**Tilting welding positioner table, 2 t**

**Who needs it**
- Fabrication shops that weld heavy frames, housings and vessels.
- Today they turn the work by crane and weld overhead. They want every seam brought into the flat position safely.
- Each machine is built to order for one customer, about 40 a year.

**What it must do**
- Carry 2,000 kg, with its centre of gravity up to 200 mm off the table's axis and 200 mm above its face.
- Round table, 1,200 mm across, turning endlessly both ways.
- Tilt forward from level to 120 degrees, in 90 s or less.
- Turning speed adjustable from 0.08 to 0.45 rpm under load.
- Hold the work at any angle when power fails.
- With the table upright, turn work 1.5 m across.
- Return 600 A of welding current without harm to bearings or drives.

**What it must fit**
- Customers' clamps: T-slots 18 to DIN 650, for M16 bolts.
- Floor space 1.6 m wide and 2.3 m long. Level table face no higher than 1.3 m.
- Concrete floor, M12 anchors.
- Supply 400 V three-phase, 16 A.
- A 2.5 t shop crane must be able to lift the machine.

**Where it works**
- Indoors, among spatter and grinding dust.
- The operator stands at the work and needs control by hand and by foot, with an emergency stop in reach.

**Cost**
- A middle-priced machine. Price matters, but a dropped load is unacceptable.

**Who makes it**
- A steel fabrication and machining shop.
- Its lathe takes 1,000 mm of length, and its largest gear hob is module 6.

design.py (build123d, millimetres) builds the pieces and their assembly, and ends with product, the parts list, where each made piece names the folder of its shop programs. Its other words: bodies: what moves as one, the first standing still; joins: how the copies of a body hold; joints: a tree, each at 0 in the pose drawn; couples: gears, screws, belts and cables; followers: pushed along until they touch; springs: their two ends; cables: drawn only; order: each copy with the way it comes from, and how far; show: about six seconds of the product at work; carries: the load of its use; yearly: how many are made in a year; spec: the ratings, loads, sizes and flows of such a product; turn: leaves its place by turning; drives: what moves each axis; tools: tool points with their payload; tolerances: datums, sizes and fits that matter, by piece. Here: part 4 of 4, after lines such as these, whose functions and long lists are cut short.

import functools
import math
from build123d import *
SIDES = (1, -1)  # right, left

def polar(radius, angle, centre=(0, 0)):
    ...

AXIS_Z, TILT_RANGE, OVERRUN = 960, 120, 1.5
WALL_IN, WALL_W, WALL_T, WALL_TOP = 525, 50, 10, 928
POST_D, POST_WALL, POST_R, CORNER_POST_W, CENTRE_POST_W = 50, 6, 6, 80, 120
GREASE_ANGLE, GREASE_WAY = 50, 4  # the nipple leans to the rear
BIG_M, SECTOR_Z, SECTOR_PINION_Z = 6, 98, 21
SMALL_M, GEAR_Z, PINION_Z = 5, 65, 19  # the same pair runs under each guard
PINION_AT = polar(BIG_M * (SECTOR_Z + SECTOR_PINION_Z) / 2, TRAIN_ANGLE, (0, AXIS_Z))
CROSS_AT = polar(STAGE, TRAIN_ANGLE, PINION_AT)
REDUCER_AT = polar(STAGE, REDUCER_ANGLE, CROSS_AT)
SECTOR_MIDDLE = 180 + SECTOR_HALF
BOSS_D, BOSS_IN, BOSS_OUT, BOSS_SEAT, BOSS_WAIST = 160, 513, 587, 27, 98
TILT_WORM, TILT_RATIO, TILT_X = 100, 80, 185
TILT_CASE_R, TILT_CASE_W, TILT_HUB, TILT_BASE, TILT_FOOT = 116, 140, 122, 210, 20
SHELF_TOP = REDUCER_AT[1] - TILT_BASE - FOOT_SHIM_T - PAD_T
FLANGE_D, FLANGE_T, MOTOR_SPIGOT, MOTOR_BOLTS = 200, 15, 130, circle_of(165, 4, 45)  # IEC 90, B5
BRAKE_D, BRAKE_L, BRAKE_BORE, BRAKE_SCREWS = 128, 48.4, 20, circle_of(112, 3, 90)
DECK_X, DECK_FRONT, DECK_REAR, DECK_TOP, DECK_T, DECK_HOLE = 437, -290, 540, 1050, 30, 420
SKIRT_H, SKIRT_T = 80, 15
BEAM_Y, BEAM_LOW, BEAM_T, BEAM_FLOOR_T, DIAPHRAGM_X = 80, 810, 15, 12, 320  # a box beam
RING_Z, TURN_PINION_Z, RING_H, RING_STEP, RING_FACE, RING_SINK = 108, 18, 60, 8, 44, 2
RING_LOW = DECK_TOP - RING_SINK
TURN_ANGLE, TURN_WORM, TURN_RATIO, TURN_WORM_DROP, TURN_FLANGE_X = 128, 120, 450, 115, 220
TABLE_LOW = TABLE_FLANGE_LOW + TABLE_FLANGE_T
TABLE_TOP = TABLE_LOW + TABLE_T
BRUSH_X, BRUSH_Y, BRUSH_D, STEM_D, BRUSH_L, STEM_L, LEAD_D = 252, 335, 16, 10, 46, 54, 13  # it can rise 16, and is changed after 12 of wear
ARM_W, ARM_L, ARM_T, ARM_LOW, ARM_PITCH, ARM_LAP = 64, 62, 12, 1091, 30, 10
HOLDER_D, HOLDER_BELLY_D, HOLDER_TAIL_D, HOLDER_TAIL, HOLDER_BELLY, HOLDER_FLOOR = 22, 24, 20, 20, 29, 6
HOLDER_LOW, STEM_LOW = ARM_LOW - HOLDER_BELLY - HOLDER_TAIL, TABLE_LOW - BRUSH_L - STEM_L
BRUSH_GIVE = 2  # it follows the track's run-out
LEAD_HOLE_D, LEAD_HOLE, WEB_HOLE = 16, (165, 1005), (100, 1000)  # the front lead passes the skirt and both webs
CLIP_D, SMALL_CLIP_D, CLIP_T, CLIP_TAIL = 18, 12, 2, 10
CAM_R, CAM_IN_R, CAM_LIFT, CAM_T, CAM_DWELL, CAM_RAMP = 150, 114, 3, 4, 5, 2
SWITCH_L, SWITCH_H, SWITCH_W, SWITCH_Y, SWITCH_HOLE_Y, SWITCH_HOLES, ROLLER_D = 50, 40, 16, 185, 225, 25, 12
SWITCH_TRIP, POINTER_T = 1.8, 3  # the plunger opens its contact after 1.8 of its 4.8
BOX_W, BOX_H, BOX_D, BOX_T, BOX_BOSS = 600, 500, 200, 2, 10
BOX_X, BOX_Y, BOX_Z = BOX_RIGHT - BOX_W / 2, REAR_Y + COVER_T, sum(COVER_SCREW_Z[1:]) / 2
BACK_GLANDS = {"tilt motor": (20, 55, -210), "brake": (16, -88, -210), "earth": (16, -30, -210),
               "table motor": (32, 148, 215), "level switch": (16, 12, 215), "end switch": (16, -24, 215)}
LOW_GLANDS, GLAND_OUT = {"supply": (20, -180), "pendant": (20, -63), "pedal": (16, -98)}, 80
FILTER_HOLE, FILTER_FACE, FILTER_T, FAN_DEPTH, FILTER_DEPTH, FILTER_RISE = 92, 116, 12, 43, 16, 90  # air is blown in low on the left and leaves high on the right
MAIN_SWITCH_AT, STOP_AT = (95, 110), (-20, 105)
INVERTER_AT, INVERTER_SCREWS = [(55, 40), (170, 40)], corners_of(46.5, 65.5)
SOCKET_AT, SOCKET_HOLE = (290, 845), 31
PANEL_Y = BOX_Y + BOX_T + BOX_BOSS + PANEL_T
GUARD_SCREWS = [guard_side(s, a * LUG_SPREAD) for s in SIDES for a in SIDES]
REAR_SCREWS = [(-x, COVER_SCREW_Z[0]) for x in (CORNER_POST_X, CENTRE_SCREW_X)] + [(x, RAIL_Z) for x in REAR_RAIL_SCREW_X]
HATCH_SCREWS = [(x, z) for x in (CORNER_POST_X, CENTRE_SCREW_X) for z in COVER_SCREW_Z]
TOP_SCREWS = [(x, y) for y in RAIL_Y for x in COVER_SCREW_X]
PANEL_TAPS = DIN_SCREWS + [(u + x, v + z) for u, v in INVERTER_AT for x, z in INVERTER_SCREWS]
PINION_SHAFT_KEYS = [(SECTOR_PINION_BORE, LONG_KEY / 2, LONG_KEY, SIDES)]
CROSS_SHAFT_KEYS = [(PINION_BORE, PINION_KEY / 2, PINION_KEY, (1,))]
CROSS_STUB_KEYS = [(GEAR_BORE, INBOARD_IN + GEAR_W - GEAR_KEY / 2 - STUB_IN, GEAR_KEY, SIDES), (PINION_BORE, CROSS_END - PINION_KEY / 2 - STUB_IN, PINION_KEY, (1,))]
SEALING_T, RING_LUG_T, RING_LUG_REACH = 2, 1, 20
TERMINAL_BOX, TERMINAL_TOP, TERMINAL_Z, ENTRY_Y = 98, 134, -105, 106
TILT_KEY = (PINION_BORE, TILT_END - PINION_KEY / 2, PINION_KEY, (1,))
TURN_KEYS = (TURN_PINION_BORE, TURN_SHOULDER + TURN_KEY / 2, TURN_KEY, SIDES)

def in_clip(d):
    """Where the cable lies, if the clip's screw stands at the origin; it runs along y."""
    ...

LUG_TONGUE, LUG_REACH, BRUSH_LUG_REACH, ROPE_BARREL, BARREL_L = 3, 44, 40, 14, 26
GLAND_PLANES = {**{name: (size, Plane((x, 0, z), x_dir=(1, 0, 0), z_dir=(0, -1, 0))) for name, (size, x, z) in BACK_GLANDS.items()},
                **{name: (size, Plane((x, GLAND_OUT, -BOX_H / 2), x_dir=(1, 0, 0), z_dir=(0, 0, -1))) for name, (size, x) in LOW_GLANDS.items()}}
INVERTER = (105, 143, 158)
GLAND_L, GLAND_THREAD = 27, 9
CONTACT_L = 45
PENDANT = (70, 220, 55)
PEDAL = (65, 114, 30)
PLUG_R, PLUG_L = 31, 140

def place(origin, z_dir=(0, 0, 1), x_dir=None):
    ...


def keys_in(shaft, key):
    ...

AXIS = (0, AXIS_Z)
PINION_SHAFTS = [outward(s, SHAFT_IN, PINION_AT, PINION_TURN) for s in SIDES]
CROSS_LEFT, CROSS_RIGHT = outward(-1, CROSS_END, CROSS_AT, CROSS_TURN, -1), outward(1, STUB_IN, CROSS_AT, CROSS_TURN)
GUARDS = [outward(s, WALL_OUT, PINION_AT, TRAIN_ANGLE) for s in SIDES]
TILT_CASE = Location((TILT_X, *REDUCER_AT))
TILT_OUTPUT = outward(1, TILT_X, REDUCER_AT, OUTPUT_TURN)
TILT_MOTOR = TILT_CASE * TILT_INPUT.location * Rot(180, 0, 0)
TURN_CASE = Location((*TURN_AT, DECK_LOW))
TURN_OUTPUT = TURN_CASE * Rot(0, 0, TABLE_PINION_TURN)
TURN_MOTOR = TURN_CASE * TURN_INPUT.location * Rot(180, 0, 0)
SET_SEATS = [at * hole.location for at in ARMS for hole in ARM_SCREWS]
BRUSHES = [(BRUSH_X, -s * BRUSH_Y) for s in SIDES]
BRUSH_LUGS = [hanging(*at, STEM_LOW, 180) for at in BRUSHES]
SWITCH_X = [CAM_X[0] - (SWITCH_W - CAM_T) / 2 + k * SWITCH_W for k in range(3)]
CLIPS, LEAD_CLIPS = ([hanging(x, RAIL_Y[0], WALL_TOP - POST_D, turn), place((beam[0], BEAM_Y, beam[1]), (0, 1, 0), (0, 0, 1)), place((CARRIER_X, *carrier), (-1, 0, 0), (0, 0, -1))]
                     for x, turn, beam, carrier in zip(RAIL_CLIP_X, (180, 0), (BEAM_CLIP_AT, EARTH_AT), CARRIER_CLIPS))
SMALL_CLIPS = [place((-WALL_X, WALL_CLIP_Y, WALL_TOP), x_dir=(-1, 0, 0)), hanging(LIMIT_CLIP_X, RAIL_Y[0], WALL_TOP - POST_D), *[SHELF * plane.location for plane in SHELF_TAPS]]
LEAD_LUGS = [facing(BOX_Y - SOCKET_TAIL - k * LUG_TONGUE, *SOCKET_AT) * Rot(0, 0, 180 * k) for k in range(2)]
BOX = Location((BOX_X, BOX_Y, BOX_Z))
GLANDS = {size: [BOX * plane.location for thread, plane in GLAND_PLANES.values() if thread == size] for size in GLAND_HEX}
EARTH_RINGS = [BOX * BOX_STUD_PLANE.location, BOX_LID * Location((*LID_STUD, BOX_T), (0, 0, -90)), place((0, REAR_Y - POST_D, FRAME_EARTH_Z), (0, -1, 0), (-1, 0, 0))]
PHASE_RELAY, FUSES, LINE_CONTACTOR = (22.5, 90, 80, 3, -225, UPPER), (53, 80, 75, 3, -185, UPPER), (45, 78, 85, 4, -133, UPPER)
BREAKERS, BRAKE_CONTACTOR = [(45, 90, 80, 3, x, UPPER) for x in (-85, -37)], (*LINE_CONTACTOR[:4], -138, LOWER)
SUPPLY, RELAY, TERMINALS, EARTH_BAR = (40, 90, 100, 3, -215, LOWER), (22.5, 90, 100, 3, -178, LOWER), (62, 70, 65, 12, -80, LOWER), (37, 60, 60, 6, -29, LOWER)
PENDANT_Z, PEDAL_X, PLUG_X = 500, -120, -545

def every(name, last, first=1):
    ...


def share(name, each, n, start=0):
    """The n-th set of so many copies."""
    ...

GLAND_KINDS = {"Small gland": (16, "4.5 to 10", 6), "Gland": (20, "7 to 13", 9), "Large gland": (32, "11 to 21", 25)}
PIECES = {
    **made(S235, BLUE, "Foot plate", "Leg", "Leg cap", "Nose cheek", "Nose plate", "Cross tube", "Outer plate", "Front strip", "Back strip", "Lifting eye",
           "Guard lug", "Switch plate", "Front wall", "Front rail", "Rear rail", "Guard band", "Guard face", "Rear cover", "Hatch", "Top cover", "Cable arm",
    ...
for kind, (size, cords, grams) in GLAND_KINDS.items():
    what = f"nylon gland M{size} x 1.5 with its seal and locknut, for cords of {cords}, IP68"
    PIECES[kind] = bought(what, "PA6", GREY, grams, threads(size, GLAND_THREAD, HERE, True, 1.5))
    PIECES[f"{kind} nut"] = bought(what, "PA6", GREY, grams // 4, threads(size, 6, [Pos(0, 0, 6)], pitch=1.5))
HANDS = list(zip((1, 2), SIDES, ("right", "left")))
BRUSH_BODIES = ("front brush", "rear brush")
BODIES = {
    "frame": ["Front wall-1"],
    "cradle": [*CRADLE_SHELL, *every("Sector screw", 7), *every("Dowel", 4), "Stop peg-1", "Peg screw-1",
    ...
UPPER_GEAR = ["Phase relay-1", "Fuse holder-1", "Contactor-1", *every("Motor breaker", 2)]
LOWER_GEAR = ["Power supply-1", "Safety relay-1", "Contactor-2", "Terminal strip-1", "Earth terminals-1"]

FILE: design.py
def joined(how, first, *others):
    return [[first, other, how] for other in others]


# The welds are MAG fillets. Frame and cradle are stress-relieved before their seats are cut.
JOINS = [
    *joined("weld", "Floor plate-1", *every("Cross tube", 2), "Reducer shelf-1"),
    *joined("weld", "Front wall-1", "Cross tube-1", *every("Front strip", 2), *every("Leg", 2)),
    *joined("weld", "Cross tube-2", *every("Corner upright", 2), "Centre upright-1"),
    *joined("weld", "Rear rail-1", *every("Corner upright", 2), "Centre upright-1"),
    *joined("weld", "Front rail-1", *every("Overrun stop", 2), "Cable arm-1"),
    *joined("weld", "Reducer shelf-1", "Reducer pad-1"),
    *joined("weld", "End stop-1", "Inner plate-2", "Back strip-2", "Switch plate-1"),
    *joined("weld", "Deck plate-1", "Front skirt-1", "Rear skirt-1", *every("Side skirt", 2), "Front web-1", "Rear web-1", *every("Cheek", 4), *every("Gusset", 2),
            "Shroud-1", "Pinion guard-1", "Brush post-2"),
    *joined("weld", "Front web-1", "Beam floor-1", "Gusset-1", *every("Diaphragm", 2), *every("End plate", 2)),
    *joined("weld", "Rear web-1", "Beam floor-1", "Gusset-2", *every("Diaphragm", 2), *every("End plate", 2)),
    *joined("weld", "Front skirt-1", "Gusset-1", "Brush post-1"),
    *joined("weld", "Cross shaft-1", "Cross shaft end-1"),
    *joined("press", "Reducer pad-1", *every("Foot dowel", 2)),
    *joined("press", "Table flange-1", *every("Dowel", 6, 5)),
    *joined("snap", "Enclosure-1", "Filter fan-1", "Exit filter-1"),
    *joined("snap", "DIN rail-1", *UPPER_GEAR),
    *joined("snap", "DIN rail-2", *LOWER_GEAR),
    *joined("magnet", "Enclosure-1", "Pendant-1"),
]
for n, _, _ in HANDS:
    for plate in (f"Inner plate-{n}", f"Outer plate-{n}"):
        JOINS += joined("weld", plate, *[f"{name}-{n}" for name in ("Leg", "Front strip", "Back strip", "Pinion boss", "Shaft boss", "Bearing block")])
    JOINS += [
        *joined("weld", f"Leg-{n}", *share("Foot plate", 3, n), *share("Nose cheek", 2, n), f"Nose plate-{n}", f"Leg cap-{n}", *every("Cross tube", 2)),
        *joined("weld", f"Nose plate-{n}", *share("Nose cheek", 2, n)),
        *joined("weld", f"Inner plate-{n}", "Front rail-1", "Rear rail-1", f"Corner upright-{n}"),
        *joined("weld", f"Outer plate-{n}", *share("Lifting eye", 2, n), *share("Guard lug", 4, n)),
        *joined("weld", f"Guard band-{n}", f"Guard face-{n}"),
        *joined("weld", f"Side skirt-{n}", "Front skirt-1", "Rear skirt-1", f"End plate-{n}"),
        *joined("weld", f"End plate-{n}", *share("Cheek", 2, n)),
        *joined("weld", f"Trunnion hub-{n}", f"Diaphragm-{n}", f"Side skirt-{n}", f"End plate-{n}"),
        *joined("press", f"End plate-{n}", *share("Dowel", 2, n)),
        *joined("press", f"Trunnion hub-{n}", f"Trunnion-{n}"),
        *joined("press", f"Bearing block-{n}", f"Bush pin-{n}", *share("Cap dowel", 2, n)),
        *joined("clamp", f"Shrink disc-{n}", f"Timing gear-{n}"),
        *joined("press", f"Pinion shaft-{n}", *share("Taper cone", 2, n)),
    ]
JOINS += [[f"Pinion cover-{n}", f"Shaft seal-{n}", "press"] for n in range(1, 5)]
JOINS += [["Cross shaft end-1", "Ball bearing inner-1", "press"], ["Cross shaft-1", "Ball bearing inner-2", "press"]]

RIGHT, LEFT, REAR, FRONT, ABOVE, BELOW = (1, 0, 0), (-1, 0, 0), (0, 1, 0), (0, -1, 0), (0, 0, 1), (0, 0, -1)


def way_of(at, sign=1):
    """Where a place's z axis points."""
    return [round(sign * v, 4) for v in at.z_axis.direction]


def hinge(name, on, at, axis, moves=None, **words):
    return {"name": name, "type": "hinge", "on": on, "moves": moves or name, "at": list(at), "axis": list(axis), **words}


JOINTS = [
    hinge("tilt", "frame", (0, *AXIS), RIGHT, "cradle", range=[0, TILT_RANGE]),
    hinge("turn", "cradle", (0, 0, RING_LOW + RING_H / 2), ABOVE, "table"),
    *[hinge(f"{hand} pinion", "frame", (s * (BOSS_IN + BOSS_OUT) / 2, *PINION_AT), RIGHT) for _, s, hand in HANDS],
    hinge("cross shaft", "frame", (0, *CROSS_AT), RIGHT),
    hinge("tilt output", "frame", TILT_CASE.position, RIGHT),
    hinge("tilt rotor", "frame", TILT_MOTOR.position, REAR),
    hinge("table pinion", "cradle", TURN_CASE.position, ABOVE),
    hinge("table rotor", "cradle", TURN_MOTOR.position, RIGHT),
    *[{"name": name, "type": "slide", "on": "frame", "moves": name, "at": [-x - SWITCH_W / 2, SWITCH_Y, AXIS_Z], "axis": list(REAR), "range": travel}
      for name, x, travel in zip(("level plunger", "end plunger"), SWITCH_X, ([-SWITCH_TRIP, CAM_LIFT - SWITCH_TRIP], [0, CAM_LIFT]))],
    *[{"name": body, "type": "slide", "on": "cradle", "moves": body, "at": [*at, ARM_LOW], "axis": list(ABOVE), "range": [-BRUSH_GIVE, HOLDER_LOW - STEM_LOW]}
      for body, at in zip(BRUSH_BODIES, BRUSHES)],
]
# The cross shaft drives both pinion shafts. The mesh of Spur pinion-2 with Timing gear-2 closes a ring of couples, and is left off the list
COUPLES = [
    *[{"follows": f"{hand} pinion", "drive": "tilt", "ratio": -SECTOR_Z / SECTOR_PINION_Z, "between": [f"Sector pinion-{n}", f"Sector-{n}"]} for n, _, hand in HANDS],
    {"follows": "cross shaft", "drive": "right pinion", "ratio": -GEAR_Z / PINION_Z, "between": ["Spur pinion-1", "Timing gear-1"]},
    {"follows": "tilt output", "drive": "cross shaft", "ratio": -GEAR_Z / PINION_Z, "between": ["Spur pinion-3", "Spur gear-1"]},
    {"follows": "tilt rotor", "drive": "tilt output", "ratio": TILT_RATIO, "between": ["Tilt reducer worm-1", "Tilt reducer output-1"], "unit": True},
    {"follows": "table pinion", "drive": "turn", "ratio": -RING_Z / TURN_PINION_Z, "between": ["Table pinion-1", "Slewing ring outer-1"]},
    {"follows": "table rotor", "drive": "table pinion", "ratio": TURN_RATIO, "between": ["Table reducer worm-1", "Table reducer output-1"], "unit": True},
]


def put(copies, way, travel):
    return {"put": [copies] if isinstance(copies, str) else copies, "from": list(way), "travel": travel}


def steer(copy, *moves):
    """Round corners: each move is a way and a travel, from the copy's place outward."""
    return {"put": [copy], "path": [[round(travel * v, 2) for v in way] for way, travel in moves]}


def group(name, first, *steps):
    return {"group": name, "steps": [{"put": [first] if isinstance(first, str) else first}, *steps]}


def keys_on(copies, shaft, key):
    return [put(copy, way_of(at), 15) for copy, at in zip(copies, keys_in(shaft, key))]


def hub_on(hub, washer, n, way, *onward):
    """A gear, its washers and the n-th end bolt."""
    return [steer(copy, (way, travel), *onward) for copy, travel in ((hub, 60), (washer, 10), (f"Lock washer-{n}", 10), (f"End bolt-{n}", 35))]


def motor_bolts(n):
    """They drop into the waist behind the motor's flange."""
    motor = (TILT_MOTOR, TURN_MOTOR)[n - 1]
    return [steer(copy, (way_of(motor, -1), travel), (way_of(motor * place((0, 0, 0), (*at, 0), (0, 0, 1))), 80))
            for name, travel in (("Small lock washer", 5), ("Motor bolt", 25.3)) for copy, at in zip(share(name, 4, n), MOTOR_BOLTS)]


def reducer_bolts(name, first):
    """The fourth comes round the worm's housing."""
    *straight, last = every(name, first + 3, first)
    return [put(straight, BELOW, 300), steer(last, (BELOW, 36), (REAR, 55), (BELOW, 300))]


def set_bolt_steps(n, at):
    return group(f"set bolt {n}", f"Set bolt-{n}", put(f"Set nut-{n}", way_of(at, -1), 12)), put(f"@set bolt {n}", way_of(at), 15)


def clip_steps():
    ways = (((ABOVE, 20),), ((BELOW, 15), (REAR, 180), (ABOVE, 200)), ((ABOVE, 700),), ((LEFT, 30), (ABOVE, 750)))
    return [steer(copy, *moves) for n, moves in enumerate(ways, 1) for copy in (f"Small clip-{n}", f"Clip screw-{len(CLIPS + LEAD_CLIPS) + n}")]


def gland_steps():
    """Each gland from outside, then its nut."""
    places = [(kind, n, at) for kind, (size, _, _) in GLAND_KINDS.items() for n, at in enumerate(GLANDS[size], 1)]
    return [put(f"{name}-{n}", way_of(at, sign), 15) for kind, n, at in places for name, sign in ((kind, 1), (f"{kind} nut", -1))]


def wall_steps(n, s):
    out = (s, 0, 0)
    return [put(f"Inner plate-{n}", ABOVE, 50), put([f"Pinion boss-{n}", f"Shaft boss-{n}"], out, 60), put(f"Outer plate-{n}", out, 60),
            put(f"Front strip-{n}", FRONT, 50), put(f"Back strip-{n}", (0, 1, 1), 50), put(f"Bearing block-{n}", ABOVE, 100),
            put([*share("Lifting eye", 2, n), *share("Guard lug", 4, n)], out, 50)]


def pinion_steps(n, s):
    """One pinion shaft with its bearings and covers."""
    ways, shaft = ((-s, 0, 0), (s, 0, 0)), PINION_SHAFTS[n - 1]
    cups, cones = share("Taper cup", 2, n), share("Taper cone", 2, n)
    steps = [put(cup, way, 40) for cup, way in zip(cups, ways)]
    steps += [group(f"pinion shaft {n}", f"Pinion shaft-{n}", put(cones[0], ways[1], 170), put(f"Cone spacer-{n}", ways[1], 150)),
              put(f"@pinion shaft {n}", ways[0], 180), put(cones[1], ways[1], 110), put(f"Seal sleeve-{n}", ways[1], 90)]
    for k, way in zip((2 * n - 1, 2 * n), ways):
        steps += [group(f"cover {k}", f"Pinion cover-{k}", put(f"Shaft seal-{k}", [-v for v in way], 20)), put(f"@cover {k}", way, 120), put(share("Cover bolt", 6, k), way, 130)]
    return steps + keys_on(share("Long key", 2, n), shaft, PINION_SHAFT_KEYS[0])


def cradle_end_steps(n, s):
    out = (s, 0, 0)
    return [put(f"Trunnion hub-{n}", out, 150), put(f"End plate-{n}", out, 30), put(f"Trunnion-{n}", out, 150), put(f"Sector-{n}", (0, *polar(1, SECTOR_MIDDLE)), 300),
            put(share("Dowel", 2, n), out, 45), put(share("Sector screw", 4, n)[:5 - n], out, 45), put(f"Thrust shim-{n}", out, 80), put(f"Trunnion bush-{n}", out, 80)]


def brush_steps(n, _):
    """Brush, spring and holder go in and come out together, from below."""
    return [group(f"brush {n}", f"Brush holder-{n}", put(f"Brush spring-{n}", ABOVE, 60), put(f"Brush-{n}", ABOVE, 90),
                  *[put(f"Brush {part}-{n}", BELOW, 15) for part in ("lug", "washer", "bolt")]), put(f"@brush {n}", BELOW, 120)]


def gear_steps(n, s):
    """What goes on one end of the cross shaft, and the guard over it."""
    out, shaft, key = (s, 0, 0), (CROSS_RIGHT, CROSS_LEFT)[n - 1], (CROSS_STUB_KEYS[1], CROSS_SHAFT_KEYS[0])[n - 1]
    bearing = [f"Ball bearing outer-{n}", f"Ball bearing inner-{n}"]
    stack = ["Locating ring-1", bearing, "Locating ring-2"] if s > 0 else [bearing]
    return [*[put(copies, out, 110) for copies in stack], put(f"Pinion spacer-{n}", out, 90), put(f"Shaft cover-{n}", out, 90),
            put(share("Cover bolt", 4, n, 24), out, 30), *keys_on([f"Pinion key-{n}"], shaft, key),
            *hub_on(f"Spur pinion-{n}", f"Small end washer-{n}", 4 + n, out),
            group(f"timing gear {n}", f"Timing gear-{n}", put(f"Shrink disc-{n}", out, 35)), *hub_on(f"@timing gear {n}", f"End washer-{2 * n}", 2 * n, out),
            group(f"guard {n}", f"Guard band-{n}", put(f"Guard face-{n}", out, 20)), put(f"@guard {n}", out, 130),
            *[put(copy, way_of(GUARDS[n - 1] * hole.location), 15) for copy, hole in zip(share("Guard screw", 4, n), GUARD_SCREWS)]]


def unit(name, *parts):
    return [f"{name} {part}-1" for part in parts]


def for_hands(steps_of):
    return [step for n, s, _ in HANDS for step in steps_of(n, s)]


ORDER = [
    {"put": every("Foot plate", 6)}, put(every("Leg", 2), ABOVE, 50), put(every("Leg cap", 2), REAR, 20), put(every("Nose cheek", 4), ABOVE, 130),
    put(every("Nose plate", 2), (0, -1, 1), 50), put(every("Cross tube", 2), ABOVE, 130), put("Floor plate-1", ABOVE, 50),
    put("Reducer shelf-1", ABOVE, 50), put("Reducer pad-1", ABOVE, 50),
    *for_hands(wall_steps), put("End stop-1", RIGHT, 50), put("Switch plate-1", ABOVE, 20), steer("Front wall-1", (FRONT, 400), (ABOVE, 130)),
    put([*every("Corner upright", 2), "Centre upright-1"], REAR, 60), put(["Front rail-1", "Rear rail-1"], ABOVE, 60), put([*every("Overrun stop", 2), "Cable arm-1"], FRONT, 60),
    *clip_steps(), put(["Cable clip-3", "Lead clip-3"], LEFT, 20), put(["Clip screw-3", "Clip screw-6"], LEFT, 15),
    put([*every("Bush pin", 2), *every("Cap dowel", 4)], ABOVE, 20), *for_hands(pinion_steps),
    group("table drive", unit("Table reducer", "case", "output", "worm"), put(unit("Table motor", "housing", "rotor", "cowl"), RIGHT, 60),
          *motor_bolts(2), put("Eye bolt-1", BELOW, 20), *keys_on(every("Table key", 2), TURN_OUTPUT, TURN_KEYS)),
    group("cradle", "Deck plate-1", put("Front skirt-1", FRONT, 30), put("Rear skirt-1", REAR, 30), put(every("Side skirt", 2), BELOW, 90),
          put(["Front web-1", "Rear web-1"], BELOW, 70), put(every("Diaphragm", 2), BELOW, 230), put("Beam floor-1", BELOW, 30),
          put([*every("Cheek", 4), *every("Gusset", 2)], BELOW, 230), put("Shroud-1", ABOVE, 30), put("Pinion guard-1", ABOVE, 60),
          put(every("Brush post", 2), ABOVE, 30), put(every("Brush arm", 2), ABOVE, 30), put(every("Spring washer", 4), ABOVE, 10), put(every("Arm screw", 4), ABOVE, 25),
          *for_hands(cradle_end_steps),
          put("Stop peg-1", LEFT, 20), put("Peg screw-1", LEFT, 60),
          *[put(copies, LEFT, 20) for copies in (every("Cam post", 2), "Limit cam-1", every("Cam spacer", 2), "Limit cam-2", "Angle scale-1")],
          put(every("Cam bolt", 2), LEFT, 55), *for_hands(brush_steps), *[step for n, at in enumerate(SET_SEATS, 1) for step in set_bolt_steps(n, at)],
          put(["Cable clip-2", "Lead clip-2"], REAR, 20), put(["Clip screw-2", "Clip screw-5"], REAR, 20),
          put("@table drive", BELOW, 150), *reducer_bolts("Lock washer", 13), *reducer_bolts("Reducer bolt", 1), *hub_on("Table pinion-1", "Small end washer-4", 8, ABOVE),
          put(unit("Slewing ring", "inner", "outer"), ABOVE, 70), put(every("Ring screw", 24), ABOVE, 70)),
    put("@cradle", ABOVE, 400), put(every("Bearing cap", 2), ABOVE, 60), put(every("Cap screw", 8), ABOVE, 60),
    put(every("Grease nipple", 2), (0, *polar(1, GREASE_ANGLE)), 10),
    *for_hands(lambda n, s: hub_on(f"Sector pinion-{n}", f"End washer-{2 * n - 1}", 2 * n - 1, (-s, 0, 0), (BELOW, 60), (FRONT, 700))),
    group("cross shaft", "Cross shaft-1", put("Cross shaft end-1", RIGHT, 50), *keys_on(every("Gear key", 2), CROSS_RIGHT, CROSS_STUB_KEYS[0])),
    put("Spur gear-1", BELOW, 20), put("@cross shaft", LEFT, 1300), put("Gear sleeve-1", RIGHT, 290), *for_hands(gear_steps),
    group("tilt drive", unit("Tilt reducer", "case", "output", "worm"), put(unit("Tilt motor", "housing", "rotor", "cowl"), FRONT, 60),
          *motor_bolts(1), put(unit("Brake", "body", "disc"), REAR, 30), put(every("Brake screw", 3), REAR, 65), *keys_on(["Pinion key-3"], TILT_OUTPUT, TILT_KEY)),
    put(every("Foot shim", 2), REAR, 520), put("@tilt drive", REAR, 820), put(every("Lock washer", 12, 9), ABOVE, 10), put(every("Foot bolt", 4), ABOVE, 41),
    *hub_on("Spur pinion-3", "Small end washer-3", 7, RIGHT, (REAR, 150), (ABOVE, 600)), put(every("Foot dowel", 2), ABOVE, 41),
    put("Table flange-1", ABOVE, 30), put(every("Dowel", 6, 5), ABOVE, 25),
    put("Table-1", ABOVE, 50), put(every("Table screw", 24), ABOVE, 100),
    *[put([f"Limit switch-{n}", f"Switch plunger-{n}"], REAR, 90) for n in (1, 2)], put("Pointer-1", LEFT, 20), put(every("Switch screw", 2), LEFT, 45),
    put(["Cable clip-1", "Lead clip-1"], BELOW, 20), put(["Clip screw-1", "Clip screw-4"], BELOW, 15),
    put("Earth ring-3", FRONT, 10), put("Earth screw-1", FRONT, 12),
    put("Rear cover-1", REAR, 20), put(every("Rear screw", len(REAR_SCREWS)), REAR, 15), put("Weld socket-1", REAR, 40), put("Weld socket nut-1", FRONT, 80),
    *[put(copy, FRONT, 80) for copy in (*every("Lead lug", 2), "Small lock washer-9", "Earth bolt-1")],
    group("cabinet", "Enclosure-1", *gland_steps(), put("Filter fan-1", LEFT, 50), put("Exit filter-1", RIGHT, 20), put("Earth ring-1", ABOVE, 12), put("Earth nut-1", ABOVE, 12),
          put("Stop button-1", ABOVE, 20), put("Stop contacts-1", BELOW, 15), put("Main switch knob-1", LEFT, 20), put("Main switch contacts-1", RIGHT, 15)),
    group("panel", "Mounting plate-1", put([*every("DIN rail", 2), *every("Inverter", 2)], REAR, 20), put(every("Panel screw", len(PANEL_TAPS)), REAR, 15), put(UPPER_GEAR + LOWER_GEAR, REAR, 20)),
    group("lid", "Enclosure lid-1", put("Earth ring-2", FRONT, 12), put("Earth nut-2", FRONT, 12)),
    put("@cabinet", REAR, 40), put(every("Sealing washer", 4), REAR, 210), put(every("Cabinet bolt", 4), REAR, 210), put("@panel", REAR, 210), put(every("Plate screw", 4), REAR, 200),
    put("@lid", REAR, 20), put(every("Lid screw", 4), REAR, 15), put("Hatch-1", REAR, 210), put(every("Hatch screw", len(HATCH_SCREWS)), REAR, 15),
    put("Top cover-1", ABOVE, 20), put(every("Top screw", len(TOP_SCREWS)), ABOVE, 15), put("Pendant-1", RIGHT, 20), put(["Pedal-1", "Mains plug-1"], ABOVE, 20),
]

DIRECTIONS = {"+x": RIGHT, "-x": LEFT, "+y": REAR, "-y": FRONT, "+z": ABOVE, "-z": BELOW}


def run(body, *points):
    """Points of a cable on one body: x, y, z and the way it runs there."""
    return [[body, [x, y, z], list(DIRECTIONS.get(way, way))] for x, y, z, way in points]


def cable(d, finish, *runs):
    return {"d": d, "finish": finish, "through": [point for part in runs for point in part]}


def boxed(x, z, depth, way):
    """A point in the cabinet, so far before the mounting plate."""
    return BOX_X + x, PANEL_Y + depth, BOX_Z + z, way


def out_of(device, side, across=0, depth=45):
    """Where a wire leaves the top (1) or the bottom (-1) of a device."""
    return boxed(device[4] + across, device[5] + side * device[1] / 2, depth, (0, 0, side))


def backward(point):
    return *point[:3], tuple(-v for v in point[3])


def into(*terminal):
    return backward(out_of(*terminal))


def through_gland(name):
    """From outside into the cabinet."""
    at = BOX * GLAND_PLANES[name][1].location
    return [(*(at * Pos(0, 0, z)).position, tuple(way_of(at, -1))) for z in (GLAND_L, -GLAND_THREAD)]


def clipped(at, d, way, shift=0, layer=0):
    return *(at * Pos(in_clip(d)) * Pos(shift, 0, layer * d)).position, way


def from_lug(at, reach):
    return *(at * Pos(reach, 0, ROPE_BARREL / 2)).position, tuple(round(v, 4) for v in at.x_axis.direction)


def from_ring(at):
    return *(at * Pos(RING_LUG_REACH, 0, 3.5)).position, tuple(round(v, 4) for v in at.x_axis.direction)


def wire(*points, d=5, finish="grey rubber"):
    return cable(d, finish, run("frame", *points))


def bridge(start, end, d=5):
    """A wire in a half circle, from the terminal that it leaves to one on the same side of another device."""
    a, b = Vector(start[:3]), Vector(end[:3])
    return wire(start, (*((a + b) / 2 + Vector(start[3]) * (b - a).length / 2), (math.copysign(1, b.X - a.X), 0, 0)), end, d=d)


RUBBER, EARTH, SILICONE = "black rubber", "#9acd32 rubber", "#0084dc rubber"
MOTOR_ENTRY = Pos(-TERMINAL_BOX / 2 - 3, ENTRY_Y, TERMINAL_Z)
TILT_ENTRY, TURN_ENTRY = (tuple((at * MOTOR_ENTRY).position) for at in (TILT_MOTOR, TURN_MOTOR))
TILT_INVERTER, TURN_INVERTER = ((*INVERTER, 0, *at) for at in INVERTER_AT)
ISOLATOR = (CONTACT_L - BOX_W / 2 - 12, BOX_Y + MAIN_SWITCH_AT[0] - PANEL_Y)
# each weld lead from its brush to the clip on the beam, and the middle of its loop
LEAD_WAYS = ([*[(LEAD_HOLE[0], y, LEAD_HOLE[1], "+y") for y in (DECK_FRONT, DECK_FRONT + SKIRT_T)], *[(WEB_HOLE[0], y, WEB_HOLE[1], "+y") for y in (-BEAM_Y, BEAM_Y)],
              (75, 145, 925, (0, -1, -6))],
             [(165, 328, 1003, (-4, -2, -1)), (108, 270, 984, (-3, -5, -3)), (70, 195, 860, (0, -2, -1))])
LEAD_LOOPS = (315, 130, 865, (5, 6, 5)), (315, 155, 840, (1, 3, 1))
FLOOR_Y, LANE = BOX_Y + GLAND_OUT, -6  # the lane runs down between the breakers and the inverters

# Supply: 400 V, three phases and earth, by the 16 A plug and its cord (4 x 1.5 mm2) to the main switch and the 10 A fuses, then through contactor 1 to both breakers.
# Earth: from the cord to the earth terminals, and from there a wire each to enclosure, lid, frame and both inverters; each motor's runs on from its inverter.
# Control: 24 V, 2.5 A, of which 2 A are drawn. Both stop buttons, the phase relay and the auxiliary contacts of both breakers lie in the safety relay's loop.
#   That relay drops contactors 1 and 2 and opens the safe torque off of both inverters.
# Tilt motor, 1.5 kW 3.5 A: breaker 1 and inverter 1 (4.1 A), screened 4 x 1.5 mm2. It runs only while a button is pressed.
#   The inverter limits it to 84 % of its rated torque, which is the axis's peak, guards its winding, and trips after 1 s at that limit.
# Brake, 24 V 1.3 A, 2 x 1 mm2: it lifts by contactor 2, whose coil is fed through the safety relay and the brake relay of inverter 1.
#   That relay closes only while the motor carries current and holds the load; a trip, an open breaker or a lost phase drops the brake.
#   A varistor on the terminal strip lies across the brake's coil.
# Table motor, 1.1 kW 2.6 A: breaker 2 and inverter 2 (4.1 A), limited to its axis's peak likewise, screened 4 x 1.5 mm2 in conduit.
# Limit switches, 24 V, 2 x 0.75 mm2: each opens the input of inverter 1 for its own direction; the cradle stands within 0.3 degrees.
# Filter fan, 24 V 3 W: from the power supply; it carries off 125 W (60 and 45 from the inverters' heat sinks) at a rise of 19 K.
# Pendant (16 x 0.5 mm2) and pedal (2 x 0.75 mm2), 24 V: to the terminal strip, and on to the relay and the inverters' inputs.
# Weld return, 600 A: the table's bare track, two brushes, and from each a silicone-insulated lead of 50 mm2 to the socket.
#   Brushes, leads and socket are insulated from cradle and frame, so the current passes no bearing and no gear.
# Table motor cable and weld leads hang in loops of 370 and 390 between beam and cable arm: full tilt takes 350, and a gear is out of their reach.
CABLES = [
    cable(CLIP_D, RUBBER, run("cradle", (*TURN_ENTRY, "+z"), (TURN_ENTRY[0], TURN_ENTRY[1] - 60, TURN_ENTRY[2] + 50, "-y"), (55, 135, 925, (0, -2, -3)),
                              clipped(CLIPS[1], CLIP_D, "+x"), (275, 140, 815, (1, 3, 0))),
          run("frame", clipped(CLIPS[2], CLIP_D, "+y"), (266, 570, 867, "+y"), clipped(CLIPS[0], CLIP_D, "+y"), (60, 790, 850, "-x"),
              *through_gland("table motor"))),
    *[cable(LEAD_D, SILICONE, run(body, from_lug(BRUSH_LUGS[k], BRUSH_LUG_REACH)), run("cradle", *LEAD_WAYS[k], clipped(LEAD_CLIPS[1], LEAD_D, "+x", layer=k), LEAD_LOOPS[k]),
            run("frame", clipped(LEAD_CLIPS[2], LEAD_D, "+y", layer=k), clipped(Pos(0, -POST_D, 0) * LEAD_CLIPS[0], LEAD_D, "+y", -8 * k, 1 - k), clipped(LEAD_CLIPS[0], LEAD_D, "+y", layer=1 - k),
                (SOCKET_AT[0] + SIDES[k] * 105, 890, SOCKET_AT[1], "+y"), backward(from_lug(LEAD_LUGS[k], LUG_REACH))))
      for k, body in enumerate(BRUSH_BODIES)],
    wire((*TILT_ENTRY, "-z"), (TILT_ENTRY[0] - 60, TILT_ENTRY[1], SHELF_TOP + 12, "-x"), clipped(SMALL_CLIPS[2], SMALL_CLIP_D, "-x"), (-40, 515, 280, "+y"),
         clipped(SMALL_CLIPS[3], SMALL_CLIP_D, "+y"), (-110, 860, 305, (-3, 1, 2)), *through_gland("tilt motor"), boxed(TILT_INVERTER[4], -160, 50, "+z"), into(TILT_INVERTER, -1, 0, 50),
         d=SMALL_CLIP_D, finish=RUBBER),
    wire((TILT_X - 45, REDUCER_AT[0] + TILT_CASE_R + BRAKE_L, REDUCER_AT[1] - TILT_WORM, "+y"), (60, 880, 430, "-x"), (-320, 900, 430, "-x"), *through_gland("brake"),
         boxed(BACK_GLANDS["brake"][1], -180, 20, "+z"), into(TERMINALS, -1, -8, 20), d=7, finish=RUBBER),
    *[wire((-x - SWITCH_W / 2, SWITCH_Y + SWITCH_L, AXIS_Z, "+y"), clipped(SMALL_CLIPS[0], SMALL_CLIP_D, "+y", -gap), (gap - 505, 490, WALL_TOP + 4, (1, 3, -1)),
           clipped(SMALL_CLIPS[1], SMALL_CLIP_D, "+y", gap), (-400, 800 - 3 * gap, 835, (1, 1, 0)), *through_gland(name),
           boxed(BACK_GLANDS[name][1], 185, 25 + gap, "-z"), boxed(LANE, 125, 25 + 2 * gap, "-z"), boxed(LANE, 35, 25 + 2 * gap, "-z"), into(TERMINALS, 1, 26, 25 + 2 * gap), d=6, finish=RUBBER)
      for name, x, gap in zip(("level switch", "end switch"), SWITCH_X, (3, -3))],
    wire((PLUG_X, FLOOR_Y, PLUG_R, "+x"), (BOX_X + LOW_GLANDS["supply"][1], FLOOR_Y, 130, "+z"), *through_gland("supply"), boxed(-245, -125, ISOLATOR[1], "+z"),
         boxed(-245, -30, ISOLATOR[1], "+z"), boxed(ISOLATOR[0], MAIN_SWITCH_AT[1] - 19, ISOLATOR[1], "+z"), d=11, finish=RUBBER),
    wire((BOX_X + BOX_W / 2 + PENDANT[2] / 2, FLOOR_Y, PENDANT_Z - PENDANT[1] / 2, "-z"), (-170, FLOOR_Y + 20, 170, "-x"), *through_gland("pendant"), into(TERMINALS, -1, 17, 42),
         d=10, finish=RUBBER),
    wire((PEDAL_X - PEDAL[1] / 2, FLOOR_Y, 12, "-x"), (BOX_X + LOW_GLANDS["pedal"][1], FLOOR_Y, 90, "+z"), *through_gland("pedal"), into(TERMINALS, -1, -18, 42), d=7, finish=RUBBER),
    wire(through_gland("table motor")[1], boxed(BACK_GLANDS["table motor"][1], 165, 50, "-z"), into(TURN_INVERTER, 1, -22, 50), d=10, finish=RUBBER),
    # earth
    wire(boxed(-179, -225, 70, (1, 1, 2)), boxed(-130, -190, 100, "+x"), boxed(-78, -190, 100, "+x"), into(EARTH_BAR, -1, -15, 38), d=3, finish=EARTH),
    wire(from_ring(EARTH_RINGS[0]), boxed(20, -238, 35, "-x"), into(EARTH_BAR, -1, 9, 25), d=3, finish=EARTH),
    wire(from_ring(EARTH_RINGS[1]), boxed(100, -215, 140, (-1, -2, 0)), boxed(20, -205, 75, (-3, -1, 1)), into(EARTH_BAR, -1, 3, 38), d=3, finish=EARTH),
    wire(from_ring(EARTH_RINGS[2]), (-160, 935, 335, (-1, 0, 1)), *through_gland("earth"), boxed(BACK_GLANDS["earth"][1], -180, 18, "+z"), into(EARTH_BAR, -1, -2, 18), d=5, finish=EARTH),
    *[wire(out_of(EARTH_BAR, -1, 15, depth), boxed(device[4] - 40, -125, depth, "+x"), into(device, -1, -22, depth), d=3, finish=EARTH) for device, depth in ((TILT_INVERTER, 40), (TURN_INVERTER, 32))],
    # 400 V
    wire(boxed(ISOLATOR[0], MAIN_SWITCH_AT[1] + 19, ISOLATOR[1], "+z"), into(FUSES, 1)),
    bridge(out_of(FUSES, -1, 12), into(LINE_CONTACTOR, -1)),
    bridge(out_of(LINE_CONTACTOR, 1), into(BREAKERS[0], 1, -8)),
    bridge(out_of(BREAKERS[0], 1, 8), into(BREAKERS[1], 1, 8)),
    *[wire(out_of(breaker, -1, 0, 55), boxed(breaker[4] + 15, -20, depth, (1, 0, -2)), boxed(device[4] - 35, low, depth, "+x"), into(device, -1, 0, depth))
      for breaker, device, low, depth in zip(BREAKERS, (TILT_INVERTER, TURN_INVERTER), (-65, -75), (90, 100))],
    wire(out_of(FUSES, -1, -18, 52), into(SUPPLY, 1, 8, 60), d=4),
    wire(out_of(SUPPLY, 1, -12, 55), into(PHASE_RELAY, -1, -2, 55), d=4),
    # 24 V
    bridge(out_of(SUPPLY, -1, 0, 60), into(RELAY, -1, 0, 60), d=4),
    *[wire(out_of(SUPPLY, -1, -10, depth), boxed(-250, -155, depth + 12, "-x"), boxed(-275, -FILTER_RISE - FILTER_HOLE / 2, depth + 25, "+z"), d=2, finish=f"{colour} rubber")
      for depth, colour in ((25, "red"), (30, "blue"))],
    wire(out_of(PHASE_RELAY, -1, 5, 25), into(RELAY, 1, -5, 25), d=3),
    wire(out_of(BREAKERS[0], -1, -15, 30), into(RELAY, 1, 5, 30), d=3),
    bridge(out_of(BREAKERS[0], -1, 15, 15), into(BREAKERS[1], -1, -5, 15), d=3),
    wire(out_of(RELAY, 1, 5, 20), into(LINE_CONTACTOR, -1, -10, 20), d=3),
    wire(out_of(RELAY, -1, 0, 12), boxed(-150, -145, 12, "+x"), boxed(-130, -145, 12, "+x"), into(TERMINALS, -1, -26, 12), d=4),
    wire(boxed(STOP_AT[0], BOX_H / 2 - BOX_T - CONTACT_L, BOX_Y + STOP_AT[1] - PANEL_Y, "-z"), boxed(LANE, 135, 60, "-z"), boxed(LANE, 35, 45, "-z"), into(TERMINALS, 1, 20, 42), d=4),
    bridge(out_of(TERMINALS, 1, -22, 12), into(BRAKE_CONTACTOR, 1, 0, 12), d=4),
    *[wire(out_of(TERMINALS, -1, 27, depth), boxed(-25, -135, depth, "+x"), boxed(device[4] - 45, -135, depth, "+x"), into(device, -1, -10, depth), d=4)
      for device, depth in ((TILT_INVERTER, 11), (TURN_INVERTER, 6))],
]

PAYLOAD = 2000  # with its centre of gravity up to 200 above the face and 200 off the axis
product = {
    "name": "Two-axis welding positioner, 2 t",
    "yearly": 40,
    "pieces": PIECES,
    "bodies": BODIES,
    "joins": JOINS,
    "joints": JOINTS,
    "couples": COUPLES,
    "followers": [{"joint": name, "between": [f"Switch plunger-{n}", f"Limit cam-{n}"], "toward": -1} for n, name in ((1, "level plunger"), (2, "end plunger"))]
                 + [{"joint": body, "between": [f"Brush-{n}", "Table-1"], "toward": 1} for n, body in enumerate(BRUSH_BODIES, 1)],
    "springs": [{"copy": f"Brush spring-{n}", "from": ["cradle", [*at, HOLDER_LOW + HOLDER_FLOOR]], "to": [body, [*at, TABLE_LOW - BRUSH_L]]}
                for n, (body, at) in enumerate(zip(BRUSH_BODIES, BRUSHES), 1)],
    # Keys and shrink discs set the tilt's rating and the gearbox the turn's. The motors could give 19,000 and 7,600 N m through their gearing; the inverters hold them to the peaks.
    "drives": [{"joint": "tilt", "by": unit("Tilt motor", "housing", "rotor"), "rated": 11000, "peak": 16000, "speed": 1.95, "brake": True},
               {"joint": "turn", "by": unit("Table motor", "housing", "rotor"), "rated": 4800, "peak": 7000, "speed": 3.15}],
    "tools": [{"on": "Table-1", "at": [0, 0, TABLE_TOP], "payload_kg": PAYLOAD}],
    "carries": [{"on": ["Table-1"], "newtons": round(9.81 * PAYLOAD)}],
    # Dowel holes are drilled and reamed with both pieces clamped together, and these are marked as a pair.
    "tolerances": {"together": [["Table", "Table flange"], ["Sector", "End plate"]]},
    "cables": CABLES,
    "order": ORDER,
    "show": [{"move": {"tilt": 45}, "seconds": 1.2}, {"move": {"turn": 90}, "seconds": 1.3, "steady": True}, {"move": {"tilt": 90}, "seconds": 1},
             {"move": {"turn": 180}, "seconds": 1.3, "steady": True}, {"move": {"tilt": 0}, "seconds": 1.5}],
    "spec": {"grams": 1700000, "size": [None, 1370, 1180], "volts": 400, "watts": 2600,
             "loads": [{"joint": "tilt", "newton_metres": 10100}, {"joint": "turn", "newton_metres": 3930}]},
}
